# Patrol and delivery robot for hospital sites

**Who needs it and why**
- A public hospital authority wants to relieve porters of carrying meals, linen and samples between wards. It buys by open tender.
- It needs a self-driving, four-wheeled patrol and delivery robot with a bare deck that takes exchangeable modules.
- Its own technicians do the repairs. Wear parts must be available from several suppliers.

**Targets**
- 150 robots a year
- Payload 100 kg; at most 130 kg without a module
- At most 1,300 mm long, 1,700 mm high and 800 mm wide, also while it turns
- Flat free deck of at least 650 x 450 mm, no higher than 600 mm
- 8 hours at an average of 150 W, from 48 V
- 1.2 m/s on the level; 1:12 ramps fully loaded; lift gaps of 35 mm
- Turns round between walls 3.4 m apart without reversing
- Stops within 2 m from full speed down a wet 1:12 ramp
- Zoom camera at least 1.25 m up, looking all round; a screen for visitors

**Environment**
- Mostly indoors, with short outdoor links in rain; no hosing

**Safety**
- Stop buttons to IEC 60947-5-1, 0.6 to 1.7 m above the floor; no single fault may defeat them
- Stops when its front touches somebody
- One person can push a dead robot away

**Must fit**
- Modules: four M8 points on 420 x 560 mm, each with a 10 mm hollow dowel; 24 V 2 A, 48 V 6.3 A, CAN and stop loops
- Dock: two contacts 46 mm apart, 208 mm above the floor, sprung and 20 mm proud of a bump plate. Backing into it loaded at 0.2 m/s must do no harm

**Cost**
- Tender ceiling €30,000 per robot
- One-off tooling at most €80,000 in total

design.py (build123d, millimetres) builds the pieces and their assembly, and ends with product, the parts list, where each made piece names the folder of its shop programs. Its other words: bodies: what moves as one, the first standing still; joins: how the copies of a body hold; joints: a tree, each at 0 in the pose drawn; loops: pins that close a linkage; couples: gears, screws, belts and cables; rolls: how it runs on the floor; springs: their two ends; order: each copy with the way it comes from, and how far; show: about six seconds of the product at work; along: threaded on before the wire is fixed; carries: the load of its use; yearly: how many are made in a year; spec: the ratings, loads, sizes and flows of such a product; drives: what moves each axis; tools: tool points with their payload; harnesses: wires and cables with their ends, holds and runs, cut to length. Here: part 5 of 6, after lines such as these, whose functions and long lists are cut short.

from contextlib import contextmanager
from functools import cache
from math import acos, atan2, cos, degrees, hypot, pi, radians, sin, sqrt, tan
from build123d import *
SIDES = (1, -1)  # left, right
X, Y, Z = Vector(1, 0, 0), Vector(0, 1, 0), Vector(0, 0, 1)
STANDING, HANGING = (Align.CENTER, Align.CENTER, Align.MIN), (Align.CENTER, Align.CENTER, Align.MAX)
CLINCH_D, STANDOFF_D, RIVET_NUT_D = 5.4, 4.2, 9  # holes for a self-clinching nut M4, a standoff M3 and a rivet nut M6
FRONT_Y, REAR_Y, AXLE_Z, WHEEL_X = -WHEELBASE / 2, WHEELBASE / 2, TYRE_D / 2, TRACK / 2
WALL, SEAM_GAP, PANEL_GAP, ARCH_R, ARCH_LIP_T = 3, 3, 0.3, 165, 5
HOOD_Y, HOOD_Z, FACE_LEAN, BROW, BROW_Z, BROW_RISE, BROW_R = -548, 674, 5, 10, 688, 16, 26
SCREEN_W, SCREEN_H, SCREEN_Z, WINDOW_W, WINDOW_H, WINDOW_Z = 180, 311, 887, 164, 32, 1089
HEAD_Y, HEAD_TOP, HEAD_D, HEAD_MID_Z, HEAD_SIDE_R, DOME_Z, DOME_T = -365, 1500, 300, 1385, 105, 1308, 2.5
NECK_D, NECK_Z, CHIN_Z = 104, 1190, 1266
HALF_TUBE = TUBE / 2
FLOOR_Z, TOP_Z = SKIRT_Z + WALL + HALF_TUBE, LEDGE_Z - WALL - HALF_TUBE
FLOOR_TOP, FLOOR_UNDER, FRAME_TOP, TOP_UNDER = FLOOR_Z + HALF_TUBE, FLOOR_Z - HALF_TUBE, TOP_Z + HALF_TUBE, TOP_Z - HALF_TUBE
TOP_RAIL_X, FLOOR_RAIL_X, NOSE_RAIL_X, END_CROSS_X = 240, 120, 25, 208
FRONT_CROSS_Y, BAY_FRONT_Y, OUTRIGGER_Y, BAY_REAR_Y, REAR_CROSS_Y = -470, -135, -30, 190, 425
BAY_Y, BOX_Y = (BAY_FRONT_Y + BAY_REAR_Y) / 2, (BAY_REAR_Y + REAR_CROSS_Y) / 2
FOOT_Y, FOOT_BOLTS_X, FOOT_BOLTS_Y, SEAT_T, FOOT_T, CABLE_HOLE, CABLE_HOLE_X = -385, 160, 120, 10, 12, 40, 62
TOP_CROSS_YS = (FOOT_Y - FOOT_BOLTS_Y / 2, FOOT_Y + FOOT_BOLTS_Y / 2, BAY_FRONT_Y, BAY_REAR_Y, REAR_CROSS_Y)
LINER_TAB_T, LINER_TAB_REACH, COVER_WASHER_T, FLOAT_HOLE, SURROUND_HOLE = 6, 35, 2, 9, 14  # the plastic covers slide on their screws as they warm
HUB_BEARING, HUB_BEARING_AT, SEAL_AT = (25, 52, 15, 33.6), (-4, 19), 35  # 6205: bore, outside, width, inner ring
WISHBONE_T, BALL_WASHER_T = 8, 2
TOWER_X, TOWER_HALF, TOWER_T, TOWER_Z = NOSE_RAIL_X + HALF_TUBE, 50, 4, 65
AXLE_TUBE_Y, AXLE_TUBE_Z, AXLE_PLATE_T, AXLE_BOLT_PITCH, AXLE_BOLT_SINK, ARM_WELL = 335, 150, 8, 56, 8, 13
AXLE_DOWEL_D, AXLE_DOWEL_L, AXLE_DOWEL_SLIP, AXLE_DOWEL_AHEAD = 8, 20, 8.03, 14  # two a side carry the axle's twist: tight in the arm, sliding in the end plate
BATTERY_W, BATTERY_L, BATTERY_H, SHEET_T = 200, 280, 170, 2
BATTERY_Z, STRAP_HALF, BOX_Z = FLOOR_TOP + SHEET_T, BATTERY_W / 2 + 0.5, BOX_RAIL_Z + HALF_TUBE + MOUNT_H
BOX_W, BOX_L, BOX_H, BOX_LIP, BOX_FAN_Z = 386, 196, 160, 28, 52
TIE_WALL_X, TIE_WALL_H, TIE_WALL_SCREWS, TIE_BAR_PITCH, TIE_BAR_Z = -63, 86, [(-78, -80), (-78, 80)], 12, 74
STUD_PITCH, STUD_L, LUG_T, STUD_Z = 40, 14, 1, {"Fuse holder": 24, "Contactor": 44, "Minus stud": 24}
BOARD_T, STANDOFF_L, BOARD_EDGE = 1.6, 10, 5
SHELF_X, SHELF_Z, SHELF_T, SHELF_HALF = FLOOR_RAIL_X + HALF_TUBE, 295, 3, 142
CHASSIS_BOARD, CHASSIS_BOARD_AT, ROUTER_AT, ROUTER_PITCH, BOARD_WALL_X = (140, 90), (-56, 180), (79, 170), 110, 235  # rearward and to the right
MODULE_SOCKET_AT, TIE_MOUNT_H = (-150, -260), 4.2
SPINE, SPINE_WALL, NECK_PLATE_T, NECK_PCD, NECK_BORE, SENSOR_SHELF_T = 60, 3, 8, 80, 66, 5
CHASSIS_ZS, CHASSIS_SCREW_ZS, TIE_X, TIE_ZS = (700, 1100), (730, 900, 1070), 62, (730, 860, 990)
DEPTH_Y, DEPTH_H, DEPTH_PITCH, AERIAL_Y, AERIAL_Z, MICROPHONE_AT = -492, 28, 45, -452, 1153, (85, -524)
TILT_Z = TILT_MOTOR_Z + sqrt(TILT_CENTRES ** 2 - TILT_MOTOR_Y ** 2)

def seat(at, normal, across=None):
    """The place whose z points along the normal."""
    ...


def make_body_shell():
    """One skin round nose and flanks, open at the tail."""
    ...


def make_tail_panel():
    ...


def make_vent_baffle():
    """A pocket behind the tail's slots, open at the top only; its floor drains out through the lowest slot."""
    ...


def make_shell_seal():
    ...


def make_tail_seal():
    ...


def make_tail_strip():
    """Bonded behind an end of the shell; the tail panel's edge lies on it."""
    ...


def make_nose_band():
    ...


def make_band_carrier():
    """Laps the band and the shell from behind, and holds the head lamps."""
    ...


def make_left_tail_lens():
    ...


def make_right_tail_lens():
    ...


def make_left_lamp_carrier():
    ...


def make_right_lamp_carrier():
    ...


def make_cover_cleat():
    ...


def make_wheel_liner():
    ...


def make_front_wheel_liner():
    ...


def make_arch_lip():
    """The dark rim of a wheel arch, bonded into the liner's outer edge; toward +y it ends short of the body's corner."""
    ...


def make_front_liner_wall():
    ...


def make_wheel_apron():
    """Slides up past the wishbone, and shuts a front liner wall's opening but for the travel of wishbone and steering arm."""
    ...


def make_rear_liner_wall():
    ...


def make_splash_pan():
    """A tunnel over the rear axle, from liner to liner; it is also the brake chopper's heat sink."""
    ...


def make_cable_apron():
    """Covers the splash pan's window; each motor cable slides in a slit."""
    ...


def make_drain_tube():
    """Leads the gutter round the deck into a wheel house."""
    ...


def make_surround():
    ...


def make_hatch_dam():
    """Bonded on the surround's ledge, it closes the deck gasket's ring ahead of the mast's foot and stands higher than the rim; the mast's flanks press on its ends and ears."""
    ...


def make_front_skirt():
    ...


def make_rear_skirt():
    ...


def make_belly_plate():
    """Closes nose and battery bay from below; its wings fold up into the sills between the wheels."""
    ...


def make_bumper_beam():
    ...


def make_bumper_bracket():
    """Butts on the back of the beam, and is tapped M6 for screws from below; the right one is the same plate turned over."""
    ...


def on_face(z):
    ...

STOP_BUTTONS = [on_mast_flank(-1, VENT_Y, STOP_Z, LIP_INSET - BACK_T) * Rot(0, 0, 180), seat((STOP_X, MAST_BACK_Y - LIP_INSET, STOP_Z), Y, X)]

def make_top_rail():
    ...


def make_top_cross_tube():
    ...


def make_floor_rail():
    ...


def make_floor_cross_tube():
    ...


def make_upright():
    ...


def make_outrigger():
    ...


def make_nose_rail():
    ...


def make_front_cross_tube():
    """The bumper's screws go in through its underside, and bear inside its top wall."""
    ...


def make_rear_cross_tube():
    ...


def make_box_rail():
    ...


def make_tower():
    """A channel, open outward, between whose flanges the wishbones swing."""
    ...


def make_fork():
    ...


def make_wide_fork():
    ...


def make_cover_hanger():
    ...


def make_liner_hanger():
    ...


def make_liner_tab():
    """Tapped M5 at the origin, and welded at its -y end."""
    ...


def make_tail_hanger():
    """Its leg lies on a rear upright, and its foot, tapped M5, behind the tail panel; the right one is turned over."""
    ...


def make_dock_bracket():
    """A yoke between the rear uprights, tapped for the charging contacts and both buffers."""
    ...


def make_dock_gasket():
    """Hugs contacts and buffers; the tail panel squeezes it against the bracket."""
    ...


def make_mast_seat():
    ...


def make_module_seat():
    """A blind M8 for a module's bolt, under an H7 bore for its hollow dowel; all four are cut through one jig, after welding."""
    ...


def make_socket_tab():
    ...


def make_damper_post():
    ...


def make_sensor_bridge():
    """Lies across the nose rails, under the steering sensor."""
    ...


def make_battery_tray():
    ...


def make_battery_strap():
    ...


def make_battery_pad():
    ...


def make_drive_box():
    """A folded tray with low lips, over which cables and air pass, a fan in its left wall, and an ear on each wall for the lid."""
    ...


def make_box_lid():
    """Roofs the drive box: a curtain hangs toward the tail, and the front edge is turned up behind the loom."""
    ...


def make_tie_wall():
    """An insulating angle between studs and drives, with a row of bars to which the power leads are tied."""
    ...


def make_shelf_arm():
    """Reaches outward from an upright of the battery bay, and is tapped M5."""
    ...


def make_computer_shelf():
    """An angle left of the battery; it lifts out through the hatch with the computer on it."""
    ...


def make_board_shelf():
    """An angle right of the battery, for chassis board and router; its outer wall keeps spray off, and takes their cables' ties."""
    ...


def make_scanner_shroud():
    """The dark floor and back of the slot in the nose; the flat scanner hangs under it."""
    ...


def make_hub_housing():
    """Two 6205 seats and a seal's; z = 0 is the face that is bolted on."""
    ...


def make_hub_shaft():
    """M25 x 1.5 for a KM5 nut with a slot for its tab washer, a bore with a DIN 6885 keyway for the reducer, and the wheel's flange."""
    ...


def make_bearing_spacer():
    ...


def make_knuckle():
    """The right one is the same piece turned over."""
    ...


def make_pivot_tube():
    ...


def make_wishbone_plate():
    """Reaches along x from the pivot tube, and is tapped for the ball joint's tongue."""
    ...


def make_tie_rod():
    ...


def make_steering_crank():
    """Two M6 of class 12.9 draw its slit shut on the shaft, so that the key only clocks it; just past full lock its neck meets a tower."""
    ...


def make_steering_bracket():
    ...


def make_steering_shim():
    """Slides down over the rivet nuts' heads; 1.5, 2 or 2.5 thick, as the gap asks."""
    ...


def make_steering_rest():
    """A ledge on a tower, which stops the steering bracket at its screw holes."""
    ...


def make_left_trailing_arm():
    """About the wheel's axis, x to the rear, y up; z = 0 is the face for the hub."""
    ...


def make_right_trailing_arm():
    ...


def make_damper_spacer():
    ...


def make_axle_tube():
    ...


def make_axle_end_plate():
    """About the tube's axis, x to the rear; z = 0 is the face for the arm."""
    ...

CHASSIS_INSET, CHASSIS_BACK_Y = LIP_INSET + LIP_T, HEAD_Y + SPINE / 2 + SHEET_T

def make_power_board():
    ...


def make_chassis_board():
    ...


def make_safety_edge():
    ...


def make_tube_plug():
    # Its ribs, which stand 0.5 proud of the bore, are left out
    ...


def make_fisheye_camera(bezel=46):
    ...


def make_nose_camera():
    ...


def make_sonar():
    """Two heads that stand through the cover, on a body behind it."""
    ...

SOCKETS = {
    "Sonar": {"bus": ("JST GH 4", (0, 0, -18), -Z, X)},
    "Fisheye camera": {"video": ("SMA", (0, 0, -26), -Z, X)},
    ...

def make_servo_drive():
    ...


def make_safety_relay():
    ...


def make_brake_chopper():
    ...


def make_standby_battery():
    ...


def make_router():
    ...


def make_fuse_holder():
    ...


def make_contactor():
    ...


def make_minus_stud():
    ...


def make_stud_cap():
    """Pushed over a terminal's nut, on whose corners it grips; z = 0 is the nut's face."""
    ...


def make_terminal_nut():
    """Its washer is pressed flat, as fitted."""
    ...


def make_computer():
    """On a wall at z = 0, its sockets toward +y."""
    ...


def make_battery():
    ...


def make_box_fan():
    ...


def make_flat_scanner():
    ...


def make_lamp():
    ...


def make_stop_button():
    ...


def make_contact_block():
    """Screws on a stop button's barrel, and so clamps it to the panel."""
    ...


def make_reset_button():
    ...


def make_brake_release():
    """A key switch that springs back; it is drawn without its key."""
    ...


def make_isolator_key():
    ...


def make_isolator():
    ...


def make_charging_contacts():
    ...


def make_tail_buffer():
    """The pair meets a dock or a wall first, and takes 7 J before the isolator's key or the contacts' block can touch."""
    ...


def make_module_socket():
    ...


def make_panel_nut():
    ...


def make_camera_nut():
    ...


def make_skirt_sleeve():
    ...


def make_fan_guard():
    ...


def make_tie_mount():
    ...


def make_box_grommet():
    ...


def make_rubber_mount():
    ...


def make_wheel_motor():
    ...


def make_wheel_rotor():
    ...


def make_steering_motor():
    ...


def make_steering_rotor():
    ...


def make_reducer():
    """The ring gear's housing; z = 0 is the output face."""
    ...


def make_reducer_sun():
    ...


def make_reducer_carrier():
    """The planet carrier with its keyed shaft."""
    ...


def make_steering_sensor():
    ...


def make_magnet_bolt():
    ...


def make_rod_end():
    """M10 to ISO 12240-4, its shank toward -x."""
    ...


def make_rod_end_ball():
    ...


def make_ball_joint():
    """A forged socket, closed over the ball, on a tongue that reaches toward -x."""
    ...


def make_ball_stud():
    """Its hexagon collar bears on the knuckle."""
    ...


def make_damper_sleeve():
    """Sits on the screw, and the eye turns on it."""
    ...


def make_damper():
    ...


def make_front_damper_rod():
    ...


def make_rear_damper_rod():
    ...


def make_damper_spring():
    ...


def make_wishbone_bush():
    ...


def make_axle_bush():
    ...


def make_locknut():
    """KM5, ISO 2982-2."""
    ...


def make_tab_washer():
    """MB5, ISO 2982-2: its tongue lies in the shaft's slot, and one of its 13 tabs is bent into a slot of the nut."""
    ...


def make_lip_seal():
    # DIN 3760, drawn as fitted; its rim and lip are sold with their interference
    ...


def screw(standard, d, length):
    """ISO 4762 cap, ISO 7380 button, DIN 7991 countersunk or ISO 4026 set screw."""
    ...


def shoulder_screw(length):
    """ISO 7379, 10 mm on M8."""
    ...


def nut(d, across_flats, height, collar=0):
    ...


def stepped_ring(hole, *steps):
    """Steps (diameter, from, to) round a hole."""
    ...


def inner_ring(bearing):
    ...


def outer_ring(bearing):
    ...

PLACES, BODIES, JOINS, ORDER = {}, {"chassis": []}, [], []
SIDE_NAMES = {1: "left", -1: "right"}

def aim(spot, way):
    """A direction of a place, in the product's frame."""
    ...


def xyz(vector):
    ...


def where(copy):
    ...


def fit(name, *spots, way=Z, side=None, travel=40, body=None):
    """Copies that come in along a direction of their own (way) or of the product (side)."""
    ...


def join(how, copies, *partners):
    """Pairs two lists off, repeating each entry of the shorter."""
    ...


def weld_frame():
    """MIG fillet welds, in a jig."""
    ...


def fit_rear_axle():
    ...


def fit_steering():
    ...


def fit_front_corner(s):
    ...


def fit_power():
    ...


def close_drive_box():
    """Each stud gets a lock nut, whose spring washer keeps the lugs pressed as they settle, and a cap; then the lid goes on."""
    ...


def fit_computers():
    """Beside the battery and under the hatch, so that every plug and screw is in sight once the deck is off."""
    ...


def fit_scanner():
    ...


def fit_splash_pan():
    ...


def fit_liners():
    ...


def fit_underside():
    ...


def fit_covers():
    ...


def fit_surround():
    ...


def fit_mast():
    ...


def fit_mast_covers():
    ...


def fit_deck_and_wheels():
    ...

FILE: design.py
# ---------------------------------------------------------------- Wiring
#
# Rail       Source                                        Current  Loads, and the harness that reaches them
# +48V       battery (54 V full), fuse 30 A, isolator      25 A     contactor; power board (Power board lead); the controller keeps the sum of all loads under 25 A;
#                                                                   the dock feeds in here (Charging lead), so its plug is dead when the isolator is off
# +48V_BUS   contactor, whose coil the safety relay feeds  21 A     three servo drives (drive leads), each with its motor and encoder, the wheels' also with a brake (motor and encoder cables);
#                                                                   brake chopper (Bus lead, fuse 10 A, Chopper lead), which burns up to 390 W from 56 V on
# +48V_MOD   +48V_BUS, fuse 7 A on the power board         6.3 A    a module's motors, at the module socket (Feed)
# +24V       power board U1, fuse 2 A                      1.2 A    drives' logic and brake outputs, safety relay, contactor coil (Box loom); box fan; reset button
# +24V_MOD   power board U1, fuse 3 A                      2 A      a module's controller, locks and lights, at the module socket (Feed)
# STANDBY    standby battery, trickle charged from +48V    0.7 A    both brakes, while the release key is held (Standby lead, Service loom, Box loom), also on a dead robot
# +12V_PC    power board U2, fuse 6.3 A                    4.5 A    computer (Feed), which feeds scanner, cameras, display and amplifier through their data cables
# +12V       power board U3, fuse 4 A                      3.4 A    chassis board (Feed): router, lamps through Q1 and Q2 (side looms)
# +12V_LIDAR chassis board, fuse 2 A                       0.7 A    lidar (Mast loom)
# +12V_HEAD  chassis board, fuse 2 A                       1.3 A    slip ring, head board: pan and tilt motors on U4 and U5 (0.45 A a phase, half of it at rest), zoom camera, fan
# +5V        chassis board U3                              0.3 A    ten sonars on RS-485 (side looms), steering sensor on an analogue input
# +3V3       chassis board U4, head board U3               0.1 A    controllers, CAN, home switches
# Both stop buttons and a module's own (Stop loom) open the safety relay. It lets the drives brake, then drops both torque-off channels and the contactor; the brakes close.
# It stays open until the reset button is pressed while the contactor's mirror contact is shut; then K1 precharges the bus for two seconds, and the contactor closes.
# The safety edge latches it likewise, but the control room may ask over CAN for one timed creep in reverse, to back off.

CAN, EDGE, ETHERNET = ["CANH", "CANL"], ["EDGE_A", "EDGE_B"], ["TXP", "TXN", "RXP", "RXN"]
STO, COIL_NETS, SONAR_NETS = ["STO", "STO_B"], ["COIL", "GND", "+24V", "FEEDBACK"], ["+5V", "GND", "BUS_A", "BUS_B"]
DRIVE_NETS, RELAY_NETS = ["+24V", "GND", *CAN, *STO, "RELEASE"], ["+24V", "GND", *STO, "COIL", "PRECHARGE", "FEEDBACK", "RESTART", *EDGE, *CAN]
HEAD_NETS, SIDE_NETS = ["+12V_HEAD", "GND", *CAN], SONAR_NETS * 5 + ["+12V_LAMP", "WHITE", "+12V_LAMP", "RED"]
COILS = {axis: [f"{axis}_{end}" for end in ("A1", "A2", "B1", "B2")] for axis in ("PAN", "TILT")}

# Each board's connectors: kind, place and turn on the board, and the nets from pin 1 on
BOARD_PLUGS = {
    "Power board": {"J1": ("XT60", (-22, 55, 0), ["GND", "+48V"]), "J2": ("Micro-Fit 2x11", (-16, -39, 0), DRIVE_NETS * 3),
                    "J3": ("Micro-Fit 2x9", (-20, -55, 0), [*RELAY_NETS, *COIL_NETS, *CAN]), "J4": ("JST XH 2", (26, 57, 0), ["+24V", "GND"]),
                    "J5": ("JST PH 4", (6, 76, 0), ["STANDBY", "RELEASE", "+24V", "RESTART"]),
                    "J6": ("Mini-Fit 2x8", (22, -53, 0), ["+12V_PC", "GND", "+12V", "GND", *CAN, *EDGE, "STO", "+24V_MOD", "GND", *CAN, "GND", "+48V_MOD"]),
                    "J7": ("XT60", (-8, -75, 0), ["GND", "+48V_BUS"]), "J8": ("Mini-Fit 2x1", (-28, -75, 0), ["GND", "+48V_CHOPPER"]),
                    "J9": ("JST PH 2", (24, 76, 0), ["STANDBY", "GND"])},
    "Chassis board": {"J1": ("Micro-Fit 2x5", (-46, 28, 0), ["+12V", "GND", *CAN, *EDGE, "STO", *CAN]), "J2": ("JST PHD 2x12", (22, -35, 0), SIDE_NETS),
                      "J3": ("JST PHD 2x12", (-30, -35, 0), SIDE_NETS), "J4": ("Micro-Fit 2x2", (34, 30, 0), HEAD_NETS),
                      "J5": ("Micro-Fit 2x1", (58, -24, 0), ["+12V", "GND"]), "J6": ("JST PH 3", (60, 24, 90), ["+5V", "GND", "ANGLE"]), "J7": ("JST PH 2", (60, 6, 90), EDGE),
                      "J8": ("JST XH 2", (48, -6, 90), ["+12V_LIDAR", "GND"])},
    "Head board": {"J1": ("JST PH 8", (-43, 15, 90), HEAD_NETS + ETHERNET), "J2": ("JST PH 4", (-43, -20, 90), COILS["PAN"]), "J3": ("JST PH 4", (43, -2, 90), COILS["TILT"]),
                   "J4": ("JST PH 2", (-43, -4, 90), HEAD_NETS[:2]), "J5": ("JST PH 3", (22, -31, 0), ["+3V3", "GND", "PAN_HOME"]),
                   "J6": ("JST PH 3", (43, 16, 90), ["+3V3", "GND", "TILT_HOME"]), "J7": ("JST PH 6", (-18, 30, 0), HEAD_NETS[:2] + ETHERNET)},
}

FREE_LENGTHS = {  # of each span, in the order of the runs
    "Left motor cable": [61.3, 290], "Left encoder cable": [62, 280], "Right motor cable": [61.3, 290], "Right encoder cable": [62, 280],
    "Steering motor cable": [185, 328, 225], "Steering encoder cable": [150, 334, 250], "Box loom": [70, 65, 115, 33, 38, 42, 135, 125, 195, 130, 250, 220],
    "Box fan lead": [185], "Chopper lead": [220], "Standby lead": [200], "Nose loom": [130, 120, 145, 145, 245, 150, 160, 100, 90], "Router lead": [145],
    "Scanner cable": [85, 210, 145, 245, 200], "Feed": [160, 140, 125, 105, 125, 165, 140, 125, 215, 180], "Battery lead": [145, 148, 77],
    "Charging lead": [150, 90, 102, 84, 90, 51], "Isolator lead": [150, 108, 72], "Power board lead": [165, 232, 82, 90],
    "Left drive lead": [170, 63, 178, 56], "Right drive lead": [85, 64, 100, 47], "Steering drive lead": [135, 63, 160, 44], "Bus lead": [175, 125, 68, 225, 45],
    "Left camera cable": [125], "Service loom": [125, 80, 85],
    "Left side loom": [115, 115, 125, 105, 145, 145, 115, 140, 240, 125, 220, 125, 195, 125, 230, 125, 200, 130, 130, 165, 155, 250, 210, 195, 255, 210, 140, 120, 145, 215, 340],
    "Right side loom": [115, 115, 125, 105, 145, 145, 115, 140, 240, 125, 220, 125, 195, 125, 230, 125, 260, 125, 130, 105, 105], "Slip ring lead": [235, 62],
    "Mast loom": [57, 145, 145, 100, 165, 205, 170, 285, 118, 80, 110, 185, 200, 220, 230],
    "USB loom": [195, 135, 135, 195, 165, 205, 115, 265, 230, 190, 125, 155, 105], "Left speaker lead": [125, 150], "Right speaker lead": [185],
    "Microphone lead": [230, 185], "Stop loom": [240, 170, 105, 245, 100, 165, 200, 190, 100, 330, 210, 210, 100, 240], "Slip ring rotor lead": [175],
    "Pan motor lead": [95], "Tilt motor lead": [145], "Head fan lead": [100], "Pan switch lead": [155], "Tilt switch lead": [75], "Zoom camera lead": [190],
}
HARNESSES, LUGS = [], {}
SIGNAL_COLOURS = ("yellow", "green", "white", "blue", "orange", "violet", "grey", "brown", "pink", "turquoise")
COAX, DATA, PAIRS = {"kind": "coax RG174", "d": 2.8}, {"kind": "Cat6 slim patch cable", "d": 3.8}, {"kind": "2x2x0.08 twisted pair cable", "d": 2.6}
USB = {"kind": "USB cable", "d": 3.8, "amps": 1.5}


def plug(board, ref, **more):
    return {"board": f"{board} board-1", "ref": ref, "keyed": "label", **more}


def socket(copy, port=None, frame=None, **more):
    """A unit that is fitted later, with its cover, needs its frame."""
    ports, frame = SOCKETS[copy.rpartition("-")[0]], frame or where(copy)
    kind, at, out, row = ports[port or next(iter(ports))]
    return {"on": copy, "by": kind, "at": xyz((frame * Pos(at)).position), "out": xyz(aim(frame, out)), "row": xyz(aim(frame, row)), "keyed": "label", **more}


def lug(name, s, turn):
    """The next ring terminal on a stud's stack, leaving at an angle to x."""
    LUGS[name, s] = below = LUGS.get((name, s), -1) + 1
    at = (where(f"{name}-1") * Pos(s * STUD_PITCH / 2, 0, STUD_Z[name] + below * LUG_T)).position
    return {"on": f"{name}-1", "by": "ring M6", "at": xyz(at), "out": xyz(X.rotate(Axis.Z, turn)), "row": xyz(Z)}


def breakout(at, along):
    return {"at": xyz(at), "along": xyz(along)}


def tie(copy, at, along):
    return {"tie": copy, **breakout(at, along)}


def mount(host, at, normal, along, d=4):
    """Sticks a tie mount on a face, and ties a bundle of this diameter to it."""
    copy = fit("Tie mount", seat(at, normal, along), travel=8, body=next(body for body, copies in BODIES.items() if host in copies))
    join("glue", copy, [host])
    if any(host in step["put"] for step in ORDER[:FRAME_STEPS]):  # while the frame is bare
        ORDER.insert(FRAME_STEPS, ORDER.pop())
    else:  # on its bench; on the mast, before head and chassis go on
        steps = next(group["steps"] for group in ORDER if any(host in step.get("put", ()) for step in group.get("steps", ())))
        steps.insert(next((k for k, step in enumerate(steps) if step.get("put") == ["Neck-1"]), len(steps)), ORDER.pop())
    return tie(copy[0], Vector(at) + normal * (TIE_MOUNT_H + d / 2), along)


def cores(nets, first=1, amps=0.1, onto=1):
    """Nets in pin order, from a pin of one end to a pin of the other: supplies red, ground black."""
    colours = iter(SIGNAL_COLOURS)
    return [[net, str(first + k), str(onto + k), "red" if net[0] == "+" else "black" if net == "GND" else next(colours), amps] for k, net in enumerate(nets)]


def wires(start, end, size, *pins, **more):
    return [[net, f"{start}.{a}", f"{end}.{b}", f"{size} {colour}", amps] for net, a, b, colour, amps in cores(*pins, **more)]


def cable(start, end, kind, *pins, **more):
    return {**kind, "from": start, "to": end, **({"cores": cores(*pins, **more)} if pins else {})}


def harness(name, ends, runs, wires=(), cables=(), holds=None, cover=None, covered=()):
    """Each span of a run takes its free length from the table; a cover lies on runs between holds and to the covered ends."""
    lengths, laid = iter(FREE_LENGTHS.get(name, ())), []
    for run in runs:
        via = [entry for k, stop in enumerate(run, 1) for entry in ([xyz(stop)] if not isinstance(stop, str) else [stop, next(lengths, 0)] if k < len(run) else [stop])]
        laid.append({"via": via, "cover": cover} if cover and not {run[0], run[-1]} & (set(ends) - set(covered)) else via)
    HARNESSES.append({"name": name, "after": ORDER[-1]["put"][0], "ends": ends, "holds": holds or {}, "runs": laid, "wires": list(wires), "cables": list(cables)})


def named(way, holds):
    """Enters a way's holds in a harness's list, and gives the way with their names."""
    for stop in way:
        if isinstance(stop, dict):
            name = f"hold{len(holds)}"
            holds[name], stop = stop, name
        yield stop


def lead(name, start, way, end, kind, *pins, cover=None, **more):
    """From one end to one other, by points and holds; kind is a wire size or a cable."""
    holds = {}
    run = ["a", *named(way, holds), "b"]
    filling = {"wires": wires("a", "b", kind, *pins, **more)} if isinstance(kind, str) else {"cables": [cable("a", "b", kind, *pins, **more)]}
    harness(name, {"a": start, "b": end}, [run], holds=holds, cover=cover, covered=("a", "b"), **filling)


def power_lead(name, end, amps, way, *poles):
    """From a two-pole plug, both wires go one way in a braided sleeve; then each pole (net, way, lug) goes to its stud."""
    holds = {}
    trunk = ["plug", *named(way, holds)]
    runs = ([trunk] if way else []) + [[trunk[-1], *named(branch, holds), f"lug{k}"] for k, (_, branch, _) in enumerate(poles, 1)]
    harness(name, {"plug": end, **{f"lug{k}": ring for k, (*_, ring) in enumerate(poles, 1)}}, runs,
            [[net, f"plug.{k}", f"lug{k}.1", f"AWG12 silicone {'black' if net == 'GND' else 'red'}", amps] for k, (net, *_) in enumerate(poles, 1)],
            holds=holds, cover="braid", covered=("plug",))


def wire_power():
    """Every lead is tied to the drive box short of its lug, so that it shakes with its stud."""
    minus, fuse, contactor, face = "Minus stud", "Fuse holder", "Contactor", TIE_WALL_X - WALL

    def wall(y, z, along=Y):
        return mount("Drive box-1", (SHEET_T - BOX_W / 2, y, z), X, along, 8)

    def post(normal, z, along=Z):
        return mount("Upright-6", Vector(-FLOOR_RAIL_X, REAR_CROSS_Y, z) + normal * HALF_TUBE, normal, along, 8)

    def drive_top(e):
        return mount("Servo drive-3", (0, BOX_Y + e * 50, socket("Servo drive-3", "supply")["at"][2]), Z, X, 8)

    def over_the_wall(net, stud, bar, turn, *way):
        y = BOX_Y + bar * TIE_BAR_PITCH
        return net, [*way, (face, y, BOX_Z + TIE_WALL_H + 20), tie("Tie wall-1", (face - 2.3, y, BOX_Z + SHEET_T + TIE_BAR_Z), Z)], lug(stud, 1, turn)

    power_lead("Battery lead", socket("Battery-1", "power"), 25, [(-64, 165, 395), mount("Tie wall-1", (face, 228, 385), -X, Y, 8)],
               ("GND", [(-100, 258, 384), (-155, 270, 364)], lug(minus, -1, 255)), ("+48V_BAT", [(-73, 256, 362)], lug(fuse, 1, 0)))
    power_lead("Charging lead", socket("Charging contacts-1"), 10,
               [(-25, 436, 195), (-70, 445, 166), post(Y, 165, X), (-150, 442, 190), post(-X, 230), post(-X, 330), (-168, 418, 368), wall(390, 372)],
               ("GND", [(-176, 350, 352)], lug(minus, -1, 130)), ("+48V", [], lug(contactor, -1, 175)))
    power_lead("Isolator lead", socket("Isolator-1"), 25, [(-98, 396, 370), (-160, 388, 388), wall(355, 394)],
               ("+48V_FUSED", [(-176, 305, 370)], lug(fuse, -1, 125)), ("+48V", [(-176, 328, 378)], lug(contactor, -1, 225)))
    power_lead("Power board lead", plug("Power", "J1"), 4, [(95, 366, 398), drive_top(1), (-55, 340, 425), (-150, 305, 445), wall(295, 410, Z)],
               ("GND", [], lug(minus, -1, 200)), ("+48V", [], lug(contactor, -1, 260)))
    for k, (name, amps, bars, turns, top) in enumerate((("Left", 9.5, (0, 6), (0, 70), 446), ("Right", 9.5, (1, 5), (35, 35), 424), ("Steering", 5, (-1, 4), (-35, 0), 436)), 1):
        end = socket(f"Servo drive-{k}", "supply")
        crests = [((end["at"][0] + face) / 2, (end["at"][1] + BOX_Y + bar * TIE_BAR_PITCH) / 2, top) for bar in bars]
        power_lead(f"{name} drive lead", end, amps, [], *map(over_the_wall, ("GND", "+48V_BUS"), (minus, contactor), bars, turns, crests))
    power_lead("Bus lead", plug("Power", "J7"), 7, [(105, 228, 392), (50, 250, 396), drive_top(-1)],
               over_the_wall("GND", minus, -2, -70, (-45, 260, 415)), over_the_wall("+48V_BUS", contactor, 3, -35, (-55, 255, 425), (-85, 310, 440)))


def wire_motors():
    power, encoder = {"kind": "6x1.5 screened robot cable", "d": 8.5}, {"kind": "3x2x0.14 screened twisted robot cable", "d": 5}
    phases, brake, signals = ["U", "V", "W", "PE"], ["BRAKE_A", "BRAKE_B"], ["+5V_ENC", "GND", "CLOCK_P", "CLOCK_N", "DATA_P", "DATA_N"]
    for k, s in enumerate(SIDES, 1):
        for port, name, kind, nets, amps in (("power", "motor", power, phases + brake, 10), ("encoder", "encoder", encoder, signals, 0.1)):
            start, end = socket(f"Wheel motor-{k}", port), socket(f"Servo drive-{k}", name)
            start.update(at=[start["at"][0], REAR_Y + 14, start["at"][2]], out=xyz(Y))  # each motor's gland box is turned so that its leads leave toward the tail
            x = (start["at"][0] + end["at"][0]) / 2
            way = [mount("Axle tube-1", (start["at"][0], AXLE_TUBE_Y, AXLE_TUBE_Z + HALF_TUBE), Z, Y, kind["d"]), (x, 415 + 2.5 * kind["d"], 260)]
            lead(f"{SIDE_NAMES[s].capitalize()} {name} cable", start, way, end, kind, nets, amps=amps)
    for port, name, kind, nets, amps, x, z in (("power", "motor", {"kind": "4x0.75 screened cable", "d": 6}, phases, 5.5, 114, 320), ("encoder", "encoder", encoder, signals, 0.1, 126, 340)):
        way = [(65, -168, z), mount("Upright-1", (FLOOR_RAIL_X - HALF_TUBE, BAY_FRONT_Y, z), -X, Y, kind["d"]), (x, -60, z), (x, 120, z + 5),
               mount("Upright-3", (x, BAY_REAR_Y - HALF_TUBE, z + 55), -Y, Z, kind["d"]), (x - 45, 172, z + 105), (10, 185, 385)]  # round the battery, so that it lifts out
        lead(f"Steering {name} cable", socket("Steering motor-1", port), way, socket("Servo drive-3", name), kind, nets, amps=amps)


def wire_box():
    """A spine over the drives, from which each unit's wires drop."""
    drops = {"relay": (84, socket("Safety relay-1", "outputs")), "left": (52, socket("Servo drive-1", "control")),
             "steering": (16, socket("Servo drive-3", "control")), "right": (-24, socket("Servo drive-2", "control"))}
    holds = {name + " tie": mount("Top cross tube-3", (x, BAY_REAR_Y + HALF_TUBE, TOP_Z - 2), Y, X, 9) for name, (x, _) in drops.items()}
    harness("Box loom",
            {"drives": plug("Power", "J2"), "others": plug("Power", "J3"), "coil": socket("Contactor-1"), "battery": socket("Battery-1", "can"), **{name: end for name, (_, end) in drops.items()}},
            [["drives", "foot"], ["others", "foot"], ["foot", (115, 220, 455), *holds], *([name + " tie", (x - 14, 220, 448), name] for name, (x, _) in drops.items()),
             ["right tie", (-60, 218, 455), (-120, 290, 440), "coil"], ["left tie", (30, 170, 420), "battery"]],
            [*(wire for k, name in enumerate(("left", "right", "steering")) for wire in wires("drives", name, "AWG24", DRIVE_NETS, 1 + len(DRIVE_NETS) * k, 0.4)),
             *wires("others", "relay", "AWG24", RELAY_NETS, amps=0.3), *wires("others", "coil", "AWG24", COIL_NETS, 13), *wires("others", "battery", "AWG24", CAN, 17)],
            holds={"foot": breakout((122, 250, 400), Z), **holds}, cover="braid", covered=("coil",))
    hole = where("Box grommet-1").position
    lead("Box fan lead", socket("Box fan-1"), [(208, 325, 418), hole + X * 8, hole - X * 8, (168, 355, 400)], plug("Power", "J4"), "AWG26", ["+24V", "GND"])
    lead("Chopper lead", socket("Brake chopper-1"), [(60, 205, 290), (75, 198, 345), (95, 220, 375)], plug("Power", "J8"), "AWG16 silicone", ["GND", "+48V_CHOPPER"], amps=7)
    lead("Standby lead", socket("Standby battery-1"), [(216, 358, 415), hole + X * 8, hole - X * 8, (165, 370, 405)], plug("Power", "J9"), "AWG24", ["STANDBY", "GND"], amps=0.7)

def wire_panels():
    lead("Left camera cable", socket("Fisheye camera-1"), [(222, 10, 435), (200, 11, 458)], socket("Computer-1", "left"), COAX)
    harness("Service loom", {"board": plug("Power", "J5"), "release": socket("Brake release-1"), "reset": socket("Reset button-1")},
            [["board", (110, 398, 375), "tie"], ["tie", "release"], ["tie", (80, 425, 372), "reset"]],
            [*wires("board", "release", "AWG24", ["STANDBY", "RELEASE"], amps=0.7), *wires("board", "reset", "AWG24", ["+24V", "RESTART"], 3)],
            holds={"tie": mount("Upright-5", (FLOOR_RAIL_X - HALF_TUBE, REAR_CROSS_Y, 335), -X, Z, 3)})


def wire_feed():
    holds = {"rear": mount("Top cross tube-3", (175, BAY_REAR_Y, TOP_UNDER), -Z, Y, 9),
             **{f"rail{k}": mount("Top rail-1", (TOP_RAIL_X - HALF_TUBE, y, TOP_Z), -X, Y, 9) for k, y in enumerate((70, -50))},
             "bay": mount("Top cross tube-2", (180, BAY_FRONT_Y, TOP_UNDER), -Z, (X + Y).normalized(), 9),
             **{f"cross{k}": mount("Top cross tube-2", (x, BAY_FRONT_Y - HALF_TUBE, TOP_Z), -Y, X, 9) for k, x in enumerate((70, -90))},
             "shelf": mount("Top cross tube-2", (-185, BAY_FRONT_Y, TOP_UNDER), -Z, Y, 7)}
    harness("Feed", {"power": plug("Power", "J6"), "chassis": plug("Chassis", "J1"), "computer": socket("Computer-1", "power"), "module": socket("Module socket-1")},
            [["power", (165, 238, 440), "rear", "rail0", "rail1", "bay", "cross0", "cross1", (-170, -175, 470), "shelf"], ["rear", (180, 120, 462), "computer"],
             ["cross1", (-135, -190, 440), (-145, -245, 392), "module"], ["shelf", (-205, -85, 430), "chassis"]],
            [*wires("power", "computer", "AWG18", ["+12V_PC", "GND"], amps=4.5), *wires("power", "chassis", "AWG20", ["+12V", "GND"], 3, 3.4),
             *wires("power", "chassis", "AWG24", [*EDGE, "STO"], 7, onto=5), *wires("power", "module", "AWG20", ["+24V_MOD", "GND"], 10, 2),
             *wires("power", "module", "AWG18", ["GND", "+48V_MOD"], 14, 6.3, 5)],
            [cable(start, end, {"kind": "2x0.22 twisted pair cable", "d": 3}, CAN, first, onto=3) for start, end, first in (("power", "chassis", 5), ("power", "module", 12), ("chassis", "computer", 8))],
            holds, "braid", ("power", "chassis", "computer", "module"))


def wire_side(s):
    """Along a top rail: five sonars and two lamps. The left loom also crosses ahead of the battery, and brings cameras and router to the computer."""
    k, x = SIDES.index(s), s * TOP_RAIL_X
    sonars, lamps = [f"Sonar-{n}" for n in (*range(2 + 4 * k, 6 + 4 * k), 10 if s > 0 else 1)], [f"Head lamp-{k + 1}", f"Tail lamp-{k + 1}"]
    ends = {"board": plug("Chassis", f"J{k + 2}"), **{copy: socket(copy) for copy in (*sonars, *lamps)}}
    holds = {"prow": mount("Top cross tube-5", (s * 160, TOP_CROSS_YS[0], TOP_UNDER), -Z, X, 6),
             **{name: mount(f"Top rail-{k + 1}", (x, y, TOP_UNDER), -Z, Y, 8) for name, y in (("front", -370), ("arch", -260), ("bay", -150), ("middle", -50), ("sill", 50), ("rear", 190), ("tail", 330))}}
    runs = [["bay", "arch", "front", "prow"], ["middle", "sill", "rear", "tail"], ["prow", (s * 190, -470, 445), lamps[0]], ["tail", (s * 215, 420, 435), lamps[1]]]
    cables = [cable("board", sonar, PAIRS, SONAR_NETS, 1 + 4 * n) for n, sonar in enumerate(sonars)]
    for branch, sonar in zip(("prow", "bay", "sill", "tail", "prow"), sonars[:4] if s > 0 else sonars):  # each drop is taped to the shell above its sonar
        behind = (where(sonar) * Pos(0, 0, -WALL - 1.5)).position
        holds[f"{sonar} tape"] = {"by": "tape", "on": "Body shell-1", **breakout(behind + Z * 100, Z)}
        runs.append([branch, f"{sonar} tape", behind + Z * 30 - aim(where(sonar), Z) * 36, sonar])
    if s > 0:
        cameras = {"nose": "Nose camera-1", "right": "Fisheye camera-2", "back": "Fisheye camera-3"}
        ends |= {"router": socket("Router-1", "lan"), **{port: socket("Computer-1", port) for port in (*cameras, "lan")}, **{copy: socket(copy) for copy in cameras.values()}}
        cables += [cable("lan", "router", DATA), *(cable(port, camera, COAX) for port, camera in cameras.items())]
        holds |= {"panel": mount("Top cross tube-4", (175, REAR_CROSS_Y, TOP_UNDER), -Z, X, 6), "cross": mount("Top cross tube-2", (0, BAY_FRONT_Y, TOP_UNDER), -Z, X, 10),
                  **{f"{SIDE_NAMES[e]} post": mount(f"Upright-{n}", (e * FLOOR_RAIL_X, BAY_FRONT_Y + HALF_TUBE, 435), Y, X, 10) for n, e in enumerate(SIDES, 1)}}
        runs += [["board", (-160, -50, 410), "right post", "cross", "left post", (210, -100, 448), "middle"], ["left post", (215, -112, 448), "bay"],
                 ["router", (-160, 40, 440), (-160, -80, 438), "right post"], ["Fisheye camera-2", (-200, -15, 425), "right post"],
                 ["left post", (196, -75, 470), (194, -35, 470), "right"], ["left post", (170, -80, 470), (170, 20, 482), "lan"],
                 ["prow", (40, -470, 435), "Nose camera-1"], ["middle", (205, 15, 470), "nose"], ["sill", (205, 0, 468), "back"],
                 ["tail", (225, 410, 455), "panel"], ["panel", (120, 450, 450), (40, 425, 425), "Fisheye camera-3"], ["panel", (120, 452, 440), (35, 452, 405), (15, 442, 285), sonars[4]]]
    else:
        holds["fork"] = breakout((-185, -100, 420), (Z - 2 * X).normalized())
        runs += [["board", "fork", (-228, -88, 448), "middle"], ["fork", (-228, -112, 448), "bay"]]
    harness(f"{SIDE_NAMES[s].capitalize()} side loom", ends, runs,
            [wire for n, lamp in enumerate(lamps) for wire in wires("board", lamp, "AWG26", SIDE_NETS[20 + 2 * n:22 + 2 * n], 21 + 2 * n, 0.25)], cables, holds, "tape", ("board",))


def up_the_tower(s, d):
    """Three holds from the nose's floor to the battery bay."""
    k = SIDES.index(s) + 1
    return [*(mount(f"Tower-{k}", (s * 70, FRONT_Y - TOWER_HALF, z), -Y, Z, d) for z in (240, 380)), mount(f"Upright-{k}", (s * SHELF_X, BAY_FRONT_Y, 380), s * X, Y, d)]


def on_board_wall(y, z, d):
    return mount("Board shelf-1", (SHELF_T - BOARD_WALL_X, y, z), X, Y, d)


def wire_nose():
    """The safety edge's cable has slack, so that its plug comes out through the skirt with the bumper."""
    holds = {"cross": mount("Front cross tube-1", (0, FRONT_CROSS_Y, FLOOR_TOP), Z, X), "rail": mount("Nose rail-2", (-NOSE_RAIL_X, -375, FLOOR_TOP), Z, Y),
             **dict(zip(("low", "high", "post"), up_the_tower(-1, 6))), "shelf": on_board_wall(-30, 358, 6)}
    harness("Nose loom", {"edge": socket("Safety edge-1"), "sensor": socket("Steering sensor-1"), "strip": plug("Chassis", "J7"), "angle": plug("Chassis", "J6")},
            [["edge", (30, -515, 120), (38, -495, 142), "cross", (-30, -445, 143), "rail", "low", "high", (-105, -308, 410), (-120, -220, 378), "post", "shelf"],
             ["sensor", (-30, -325, 165), "low"], ["shelf", "strip"], ["shelf", "angle"]],
            cables=[cable("edge", "strip", {"kind": "2x0.25 cable", "d": 3.4}, EDGE), cable("sensor", "angle", {"kind": "3x0.14 cable", "d": 3.4}, ["+5V", "GND", "ANGLE"])], holds=holds)
    lead("Router lead", plug("Chassis", "J5"), [(-160, 45, 415)], socket("Router-1", "power"), "AWG22", ["+12V", "GND"], amps=0.5)


def wire_scanner():
    low, high, post = up_the_tower(1, 4)
    lead("Scanner cable", socket("Flat scanner-1"),
         [(80, -505, 158), mount("Front cross tube-1", (75, FRONT_CROSS_Y, FLOOR_TOP), Z, Y), low, high, (105, -308, 410), post, (182, -88, 430), (182, -65, 478)], socket("Computer-1", "scanner"), USB)


def down_the_mast(s, d):
    """Holds from a collar in the mast's foot to the battery bay."""
    return {"top": breakout((s * CABLE_HOLE_X, FOOT_Y, 550), Z),
            **{name: mount(f"Top cross tube-{k}", (s * x, TOP_CROSS_YS[k], TOP_UNDER), -Z, Y, d) for k, (name, x) in enumerate((("foot", 108), ("bay", 150)), 1)}}


def wire_spine():
    """The head parts from the mast loom at a plug that passes the spindle's bore; the loom's own plugs lie under the hatch."""
    def flank(z, d):
        return mount("Spine-1", (-SPINE / 2, HEAD_Y - 12, z), -X, Z, d)

    parting, hole = {"by": "M8 8", "at": [-SPINE / 2 - 10, HEAD_Y - 12, 1005], "row": xyz(X)}, where("Spine grommet-1").position
    harness("Slip ring lead", {"ring": socket("Slip ring-1"), "plug": {**parting, "out": xyz(Z), "mates": "Mast loom.neck"}},
            [["ring", (0, HEAD_Y, NECK_Z - 15), hole, (-46, HEAD_Y - 6, 1125), "tie", "plug"]], wires("ring", "plug", "AWG26", HEAD_NETS, amps=1.3),
            [cable("ring", "plug", PAIRS, ETHERNET, 5, onto=5)], {"tie": flank(1095, 5)}, "braid", ("ring", "plug"))
    holds = {**{f"spine{k}": flank(z, 7) for k, z in enumerate((920, 780, 640))}, **down_the_mast(-1, 9), "shelf": on_board_wall(-30, 380, 9)}
    ends = {"neck": {**parting, "out": xyz(-Z), "mates": "Slip ring lead.plug"}, "head supply": plug("Chassis", "J4"), "lidar supply": plug("Chassis", "J8"),
            **{port: socket("Router-1", port) for port in ("lidar", "head", "lte", "gnss")}, **{copy: socket(copy) for copy in ("Lidar-1", "Aerial-1")}}
    head = cable("neck", "head", PAIRS, ETHERNET, 5)
    head["cores"][-1][2] = "6"  # the second pair lies on pins 3 and 6 of an RJ45
    harness("Mast loom", ends,
            [["neck", "spine0", "spine1", "spine2", "top", (-68, FOOT_Y, 475), "foot", (-112, -240, 455), "bay", (-190, -80, 400), "shelf"],
             ["Aerial-1", (-50, -402, 1135), (-48, -392, 975), "spine0"], ["Lidar-1", (-28, -398, 606), "top"], ["shelf", "head supply"], ["shelf", "lidar supply"],
             *(["shelf", (-205, ends[port]["at"][1] - 45, 425), port] for port in ("lidar", "head", "lte", "gnss"))],
            [*wires("neck", "head supply", "AWG24", HEAD_NETS, amps=1.3), *wires("lidar supply", "Lidar-1", "AWG24", ["+12V_LIDAR", "GND"], amps=0.7)],
            [head, cable("lidar", "Lidar-1", DATA), cable("lte", "Aerial-1", COAX), cable("gnss", "Aerial-1", COAX)], holds, "braid", ("neck",))


def wire_mast():
    back, front = CHASSIS_BACK_Y - SHEET_T - 4, HEAD_Y - SPINE / 2
    holds = {**{f"tie{k}": tie("Mast chassis-1", (TIE_X, back, z), Z) for k, z in enumerate(reversed(TIE_ZS))}, **down_the_mast(1, 8),
             "shelf": mount("Computer shelf-1", (SHELF_X + SHELF_T, -25, 458), X, Y, 8), "spine": mount("Spine-1", (12, front, 720), -Y, Z)}
    units = {"depth": socket("Depth camera-1"), "display": socket("Display-1", frame=on_face(SCREEN_Z)), "audio": socket("Amplifier-1", "usb")}
    ends = {**{port: socket("Computer-1", port) for port in units}, **{end["on"]: end for end in units.values()}}
    harness("USB loom", ends,
            [["Depth camera-1", (58, -385, 1085), "tie0", "tie1", "tie2", "top", (68, FOOT_Y, 475), "foot", "bay", "shelf"], ["Display-1", (TIE_X, -440, 900), (TIE_X, -370, 820), "tie2"],
             ["Amplifier-1", (-66, -405, 875), (0, -415, 770), "spine", (55, -392, 620), "top"], *(["shelf", (152, ends[port]["at"][1] - 25, 478), port] for port in units)],
            cables=[cable(port, end["on"], USB) for port, end in units.items()], holds=holds)
    lead("Left speaker lead", socket("Speaker-1"), [(45, -420, 850), mount("Spine-1", (12, front, 910), -Y, Z), (-45, -410, 955)], socket("Amplifier-1", "left"), "AWG24", ["LEFT_P", "LEFT_N"], amps=0.8)
    lead("Right speaker lead", socket("Speaker-2"), [(-62, -428, 850), (-74, -420, 925)], socket("Amplifier-1", "right"), "AWG24", ["RIGHT_P", "RIGHT_N"], amps=0.8)
    lead("Microphone lead", socket("Microphone-1", frame=Pos(*MICROPHONE_AT, HOOD_Z)), [(80, -505, 706), (50, -450, 740), mount("Spine-1", (-12, front, 800), -Y, Z), (-50, -405, 912)], socket("Amplifier-1", "mic"),
         {"kind": "2x0.08 screened cable", "d": 2.4}, ["MIC_P", "MIC_N"])


def wire_stop_loops():
    """Two channels, each through the module socket and both buttons; along the right side, clear of the battery's way out."""
    stations = ("module", "flank", "back")
    holds = {**{name: mount("Top cross tube-4", (x, REAR_CROSS_Y + HALF_TUBE, TOP_Z), Y, X) for name, x in (("box", 25), ("corner", -140))},
             **{name: mount(f"Top cross tube-{k}", (-215, TOP_CROSS_YS[k], TOP_UNDER), -Z, Y) for name, k in (("tail", 4), ("rear", 3))},
             **{f"rail{k}": mount("Top rail-2", (HALF_TUBE - TOP_RAIL_X, y, TOP_Z), X, Y) for k, y in enumerate((100, -60))},
             "fork": mount("Top rail-2", (HALF_TUBE - TOP_RAIL_X, -240, TOP_Z), X, Y), "nose": mount("Top cross tube-1", (-190, TOP_CROSS_YS[1], TOP_UNDER), -Z, Y),
             **{f"spine{k}": mount("Spine-1", (-SPINE / 2, HEAD_Y + 12, z), -X, Z) for k, z in enumerate((640, 840, 1040))}}
    links = [link for a, b in ((1, 2), (3, 4)) for link in zip((f"relay.{a}", *(f"{end}.{b}" for end in stations)), (*(f"{end}.{a}" for end in stations), f"relay.{b}"))]
    ends = {"relay": socket("Safety relay-1", "inputs"), "module": socket("Module socket-1", "stop"),
            **{end: socket(f"Contact block-{k}", frame=spot) for k, (end, spot) in enumerate(zip(stations[1:], STOP_BUTTONS), 1)}}
    harness("Stop loom", ends,
            [["relay", (70, 365, 425), (65, 404, 385), (60, 440, 440), "box", "corner", (-200, 456, 470), "tail", (-214, BOX_Y, 450), "rear", "rail0", "rail1", (-208, -150, 458), "fork"],
             ["fork", (-190, -270, 420), (-155, -245, 405), "module"],
             ["fork", "nose", (-110, -385, 455), (-CABLE_HOLE_X - 4, FOOT_Y + 9, FRAME_TOP + SEAT_T), "spine0", "spine1", "spine2"],
             ["spine2", (-70, -375, 1070), "flank"], ["spine2", (-45, -345, 1118), (-20, -318, 1112), (25, -315, 1075), "back"]],
            [[f"STOP_{k + 1}", *link, f"AWG24 {SIGNAL_COLOURS[k]}", 0.1] for k, link in enumerate(links)], holds=holds, cover="braid", covered=ends)


def wire_head():
    """All on the yoke but the camera's lead, which plugs into the camera's open back and crosses the tilt axis in a loop behind the cheek."""
    for name, copy, ref, amps, way in (
            ("Slip ring rotor lead", "Slip ring rotor-1", "J1", 1.3, [(-5, 10, 92), (-28, 52, 100), (-55, 68, 102), (-78, 55, 102)]),
            ("Pan motor lead", "Stepper-1", "J2", 0.45, [(-55, 68, 78), (-80, 58, 70)]), ("Tilt motor lead", "Stepper-2", "J3", 0.45, [(-8, -92, 70), (-76, -66, 82)]),
            ("Head fan lead", "Head fan-1", "J4", 0.1, [(-40, 58, 86), (-72, 58, 84)]), ("Pan switch lead", "Home switch-1", "J5", 0.1, [(-10, -52, 62), (-45, -78, 54), (-76, -48, 54)]),
            ("Tilt switch lead", "Home switch-2", "J6", 0.1, [(-86, -30, 118)]),
            ("Zoom camera lead", "Zoom camera-1", "J7", 0.5, [(-22, 72, TILT_Z + 8), (-62, 76, TILT_Z - 4), (-92, 44, TILT_Z - 26)])):
        nets = BOARD_PLUGS["Head board"][ref][2]
        lead(name, socket(copy), [(x, HEAD_Y + y, CHIN_Z + z) for x, y, z in way], plug("Head", ref), "AWG26 flex" if copy in BODIES["camera"] else "AWG26",
             nets, amps=amps, cover="twisted" if ETHERNET[0] in nets else None)


# ---------------------------------------------------------------- The order of work

weld_frame()
FRAME_STEPS = len(ORDER)
fit_splash_pan()
fit_rear_axle()
fit_steering()
fit_front_corner(1)
fit_front_corner(-1)
fit_power()
wire_motors()
wire_box()
fit_liners()
fit_underside()
fit_computers()
wire_nose()
fit_scanner()
wire_scanner()
wire_feed()
fit_covers()
wire_power()
wire_panels()
wire_side(1)
wire_side(-1)
fit_surround()
fit_mast()
wire_spine()
wire_mast()  # display and microphone are plugged in as the mast front goes on
wire_stop_loops()
wire_head()
fit_mast_covers()
close_drive_box()
fit_deck_and_wheels()


def copies_of(name, piece):
    return [spot * piece for spot in PLACES[name]]


if __name__ == "__main__":
    assembly = Compound(children=[
        *copies_of("Floor cross tube", make_floor_cross_tube()),  # Floor cross tube
        *copies_of("Floor rail", make_floor_rail()),  # Floor rail
        *copies_of("Outrigger", make_outrigger()),  # Outrigger
        *copies_of("Nose rail", make_nose_rail()),  # Nose rail
        *copies_of("Front cross tube", make_front_cross_tube()),  # Front cross tube
        *copies_of("Sensor bridge", make_sensor_bridge()),  # Sensor bridge
        *copies_of("Upright", make_upright()),  # Upright
        *copies_of("Box rail", make_box_rail()),  # Box rail
        *copies_of("Rear cross tube", make_rear_cross_tube()),  # Rear cross tube
        *copies_of("Tower", make_tower()),  # Tower
        *copies_of("Top cross tube", make_top_cross_tube()),  # Top cross tube
        *copies_of("Top rail", make_top_rail()),  # Top rail
        *copies_of("Fork", make_fork()),  # Fork
        *copies_of("Steering rest", make_steering_rest()),  # Steering rest
        *copies_of("Wide fork", make_wide_fork()),  # Wide fork
        *copies_of("Damper post", make_damper_post()),  # Damper post
        *copies_of("Battery tray", make_battery_tray()),  # Battery tray
        *copies_of("Mast seat", make_mast_seat()),  # Mast seat
        *copies_of("Module seat", make_module_seat()),  # Module seat
        *copies_of("Socket tab", make_socket_tab()),  # Socket tab
        *copies_of("Cover hanger", make_cover_hanger()),  # Cover hanger
        *copies_of("Tail hanger", make_tail_hanger()),  # Tail hanger
        *copies_of("Dock bracket", make_dock_bracket()),  # Dock bracket
        *copies_of("Shelf arm", make_shelf_arm()),  # Shelf arm
        *copies_of("Liner tab", make_liner_tab()),  # Liner tab
        *copies_of("Liner hanger", make_liner_hanger()),  # Liner hanger
        *copies_of("Rivet nut", stepped_ring(6, (RIVET_NUT_D, -14, 0))),  # Rivet nut
        *copies_of("Splash pan", make_splash_pan()),  # Splash pan
        *copies_of("Cable apron", make_cable_apron()),  # Cable apron
        *copies_of("Brake chopper", make_brake_chopper()),  # Brake chopper
        *copies_of("Axle tube", make_axle_tube()),  # Axle tube
        *copies_of("Axle end plate", make_axle_end_plate()),  # Axle end plate
        *copies_of("Left trailing arm", make_left_trailing_arm()),  # Left trailing arm
        *copies_of("Axle bush", make_axle_bush()),  # Axle bush
        *copies_of("Axle dowel", Cylinder(AXLE_DOWEL_D / 2, AXLE_DOWEL_L, align=STANDING)),  # Axle dowel
        *copies_of("Wheel reducer", make_reducer()),  # Wheel reducer
        *copies_of("Wheel sun", make_reducer_sun()),  # Wheel sun
        *copies_of("Wheel carrier", make_reducer_carrier()),  # Wheel carrier
        *copies_of("Wheel motor", make_wheel_motor()),  # Wheel motor
        *copies_of("Wheel rotor", make_wheel_rotor()),  # Wheel rotor
        *copies_of("Cap screw M5x16", screw("ISO4762", 5, 16)),  # Cap screw M5x16
        *copies_of("Hub housing", make_hub_housing()),  # Hub housing
        *copies_of("Hub inner ring", inner_ring(HUB_BEARING)),  # Hub inner ring
        *copies_of("Hub outer ring", outer_ring(HUB_BEARING)),  # Hub outer ring
        *copies_of("Bearing spacer", make_bearing_spacer()),  # Bearing spacer
        *copies_of("Lip seal", make_lip_seal()),  # Lip seal
        *copies_of("Hub shaft", make_hub_shaft()),  # Hub shaft
        *copies_of("Tab washer", make_tab_washer()),  # Tab washer
        *copies_of("Locknut", make_locknut()),  # Locknut
        *copies_of("Cap screw M8x35", screw("ISO4762", 8, 35)),  # Cap screw M8x35
        *copies_of("Damper spacer", make_damper_spacer()),  # Damper spacer
        *copies_of("Rear damper", make_damper()),  # Rear damper
        *copies_of("Rear damper rod", make_rear_damper_rod()),  # Rear damper rod
        *copies_of("Rear damper spring", make_damper_spring()),  # Rear damper spring
        *copies_of("Rear damper sleeve", make_damper_sleeve()),  # Rear damper sleeve
        *copies_of("Cap screw M10x60", screw("ISO4762", 10, 60)),  # Cap screw M10x60
        *copies_of("Cap screw M8x20", screw("ISO4762", 8, 20)),  # Cap screw M8x20
        *copies_of("Right trailing arm", make_right_trailing_arm()),  # Right trailing arm
        *copies_of("Shoulder screw 10x30", shoulder_screw(30)),  # Shoulder screw 10x30
        *copies_of("Shoulder screw 10x40", shoulder_screw(40)),  # Shoulder screw 10x40
        *copies_of("Washer M8", stepped_ring(8.4, (16, 0, 1.6))),  # Washer M8
        *copies_of("Lock nut M8", nut(8, 13, 6.8, 2.4)),  # Lock nut M8
        *copies_of("Cap screw M10x40", screw("ISO4762", 10, 40)),  # Cap screw M10x40
        *copies_of("Steering sensor", make_steering_sensor()),  # Steering sensor
        *copies_of("Button screw M4x6", screw("ISO7380", 4, 6)),  # Button screw M4x6
        *copies_of("Steering bracket", make_steering_bracket()),  # Steering bracket
        *copies_of("Steering reducer", make_reducer()),  # Steering reducer
        *copies_of("Steering sun", make_reducer_sun()),  # Steering sun
        *copies_of("Steering carrier", make_reducer_carrier()),  # Steering carrier
        *copies_of("Steering motor", make_steering_motor()),  # Steering motor
        *copies_of("Steering rotor", make_steering_rotor()),  # Steering rotor
        *copies_of("Cap screw M5x12", screw("ISO4762", 5, 12)),  # Cap screw M5x12
        *copies_of("Steering crank", make_steering_crank()),  # Steering crank
        *copies_of("Cap screw M6x22", screw("ISO4762", 6, 22)),  # Cap screw M6x22
        *copies_of("Magnet bolt", make_magnet_bolt()),  # Magnet bolt
        *copies_of("Washer M10", stepped_ring(10.5, (20, 0, BALL_WASHER_T))),  # Washer M10
        *copies_of("Tie rod", make_tie_rod()),  # Tie rod
        *copies_of("Rod end", make_rod_end()),  # Rod end
        *copies_of("Rod end ball", make_rod_end_ball()),  # Rod end ball
        *copies_of("Thin nut M10", nut(10, 16, 5)),  # Thin nut M10
        *copies_of("Button screw M10x40", screw("ISO7380", 10, 40)),  # Button screw M10x40
        *copies_of("Steering shim", make_steering_shim()),  # Steering shim
        *copies_of("Button screw M6x16", screw("ISO7380", 6, 16)),  # Button screw M6x16
        *copies_of("Wishbone plate", make_wishbone_plate()),  # Wishbone plate
        *copies_of("Pivot tube", make_pivot_tube()),  # Pivot tube
        *copies_of("Wishbone bush", make_wishbone_bush()),  # Wishbone bush
        *copies_of("Shoulder screw 10x100", shoulder_screw(100)),  # Shoulder screw 10x100
        *copies_of("Front damper", make_damper()),  # Front damper
        *copies_of("Front damper rod", make_front_damper_rod()),  # Front damper rod
        *copies_of("Front damper spring", make_damper_spring()),  # Front damper spring
        *copies_of("Front damper sleeve", make_damper_sleeve()),  # Front damper sleeve
        *copies_of("Knuckle", make_knuckle()),  # Knuckle
        *copies_of("Ball joint", make_ball_joint()),  # Ball joint
        *copies_of("Ball stud", make_ball_stud()),  # Ball stud
        *copies_of("Button screw M8x16", screw("ISO7380", 8, 16)),  # Button screw M8x16
        *copies_of("Cap screw M8x40", screw("ISO4762", 8, 40)),  # Cap screw M8x40
        *copies_of("Battery", make_battery()),  # Battery
        *copies_of("Battery strap", make_battery_strap()),  # Battery strap
        *copies_of("Battery pad", make_battery_pad()),  # Battery pad
        *copies_of("Cap screw M6x16", screw("ISO4762", 6, 16)),  # Cap screw M6x16
        *copies_of("Rubber mount", make_rubber_mount()),  # Rubber mount
        *copies_of("Drive box", make_drive_box()),  # Drive box
        *copies_of("Clinch nut M4", stepped_ring(4, (CLINCH_D, -0.9, 0), (7.9, 0, 2))),  # Clinch nut M4
        *copies_of("Standoff", stepped_ring(3, (STANDOFF_D, 0, STANDOFF_L))),  # Standoff
        *copies_of("Box fan", make_box_fan()),  # Box fan
        *copies_of("Fan guard", make_fan_guard()),  # Fan guard
        *copies_of("Button screw M4x22", screw("ISO7380", 4, 22)),  # Button screw M4x22
        *copies_of("Power board", make_power_board()),  # Power board
        *copies_of("Button screw M3x6", screw("ISO7380", 3, 6)),  # Button screw M3x6
        *copies_of("Servo drive", make_servo_drive()),  # Servo drive
        *copies_of("Safety relay", make_safety_relay()),  # Safety relay
        *copies_of("Fuse holder", make_fuse_holder()),  # Fuse holder
        *copies_of("Contactor", make_contactor()),  # Contactor
        *copies_of("Minus stud", make_minus_stud()),  # Minus stud
        *copies_of("Tie wall", make_tie_wall()),  # Tie wall
        *copies_of("Box grommet", make_box_grommet()),  # Box grommet
        *copies_of("Box lid", make_box_lid()),  # Box lid
        *copies_of("Terminal nut", make_terminal_nut()),  # Terminal nut
        *copies_of("Stud cap", make_stud_cap()),  # Stud cap
        *copies_of("Button screw M4x8", screw("ISO7380", 4, 8)),  # Button screw M4x8
        *copies_of("Button screw M6x10", screw("ISO7380", 6, 10)),  # Button screw M6x10
        *copies_of("Standby battery", make_standby_battery()),  # Standby battery
        *copies_of("Module socket", make_module_socket()),  # Module socket
        *copies_of("Panel nut", make_panel_nut()),  # Panel nut
        *copies_of("Tie mount", make_tie_mount()),  # Tie mount
        *copies_of("Belly plate", make_belly_plate()),  # Belly plate
        *copies_of("Front skirt", make_front_skirt()),  # Front skirt
        *copies_of("Skirt sleeve", make_skirt_sleeve()),  # Skirt sleeve
        *copies_of("Rear skirt", make_rear_skirt()),  # Rear skirt
        *copies_of("Bumper beam", make_bumper_beam()),  # Bumper beam
        *copies_of("Bumper bracket", make_bumper_bracket()),  # Bumper bracket
        *copies_of("Tube plug", make_tube_plug()),  # Tube plug
        *copies_of("Safety edge", make_safety_edge()),  # Safety edge
        *copies_of("Cap screw M6x10", screw("ISO4762", 6, 10)),  # Cap screw M6x10
        *copies_of("Wheel liner", make_wheel_liner()),  # Wheel liner
        *copies_of("Front wheel liner", make_front_wheel_liner()),  # Front wheel liner
        *copies_of("Front liner wall", make_front_liner_wall()),  # Front liner wall
        *copies_of("Arch lip", make_arch_lip()),  # Arch lip
        *copies_of("Wheel apron", make_wheel_apron()),  # Wheel apron
        *copies_of("Rear liner wall", make_rear_liner_wall()),  # Rear liner wall
        *copies_of("Cover washer", stepped_ring(5.3, (15, 0, COVER_WASHER_T))),  # Cover washer
        *copies_of("Button screw M5x8", screw("ISO7380", 5, 8)),  # Button screw M5x8
        *copies_of("Computer shelf", make_computer_shelf()),  # Computer shelf
        *copies_of("Board shelf", make_board_shelf()),  # Board shelf
        *copies_of("Computer", make_computer()),  # Computer
        *copies_of("Chassis board", make_chassis_board()),  # Chassis board
        *copies_of("Router", make_router()),  # Router
        *copies_of("Scanner shroud", make_scanner_shroud()),  # Scanner shroud
        *copies_of("Flat scanner", make_flat_scanner()),  # Flat scanner
        *copies_of("Body shell", make_body_shell()),  # Body shell
        *copies_of("Band carrier", make_band_carrier()),  # Band carrier
        *copies_of("Nose band", make_nose_band()),  # Nose band
        *copies_of("Head lamp", make_lamp()),  # Head lamp
        *copies_of("Left lamp carrier", make_left_lamp_carrier()),  # Left lamp carrier
        *copies_of("Left tail lens", make_left_tail_lens()),  # Left tail lens
        *copies_of("Tail lamp", make_lamp()),  # Tail lamp
        *copies_of("Right lamp carrier", make_right_lamp_carrier()),  # Right lamp carrier
        *copies_of("Right tail lens", make_right_tail_lens()),  # Right tail lens
        *copies_of("Cover cleat", make_cover_cleat()),  # Cover cleat
        *copies_of("Sonar", make_sonar()),  # Sonar
        *copies_of("Nose camera", make_nose_camera()),  # Nose camera
        *copies_of("Camera nut", make_camera_nut()),  # Camera nut
        *copies_of("Fisheye camera", make_fisheye_camera()),  # Fisheye camera
        *copies_of("Button screw M5x10", screw("ISO7380", 5, 10)),  # Button screw M5x10
        *copies_of("Button screw M5x12", screw("ISO7380", 5, 12)),  # Button screw M5x12
        *copies_of("Tail panel", make_tail_panel()),  # Tail panel
        *copies_of("Shell seal", make_shell_seal()),  # Shell seal
        *copies_of("Tail seal", make_tail_seal()),  # Tail seal
        *copies_of("Tail strip", make_tail_strip()),  # Tail strip
        *copies_of("Vent baffle", make_vent_baffle()),  # Vent baffle
        *copies_of("Brake release", make_brake_release()),  # Brake release
        *copies_of("Reset button", make_reset_button()),  # Reset button
        *copies_of("Stop button", make_stop_button()),  # Stop button
        *copies_of("Contact block", make_contact_block()),  # Contact block
        *copies_of("Isolator key", make_isolator_key()),  # Isolator key
        *copies_of("Isolator", make_isolator()),  # Isolator
        *copies_of("Charging contacts", make_charging_contacts()),  # Charging contacts
        *copies_of("Cap screw M4x16", screw("ISO4762", 4, 16)),  # Cap screw M4x16
        *copies_of("Tail buffer", make_tail_buffer()),  # Tail buffer
        *copies_of("Dock gasket", make_dock_gasket()),  # Dock gasket
        *copies_of("Button screw M4x10", screw("ISO7380", 4, 10)),  # Button screw M4x10
        *copies_of("Surround", make_surround()),  # Surround
        *copies_of("Drain tube", make_drain_tube()),  # Drain tube
        *copies_of("Hatch dam", make_hatch_dam()),  # Hatch dam
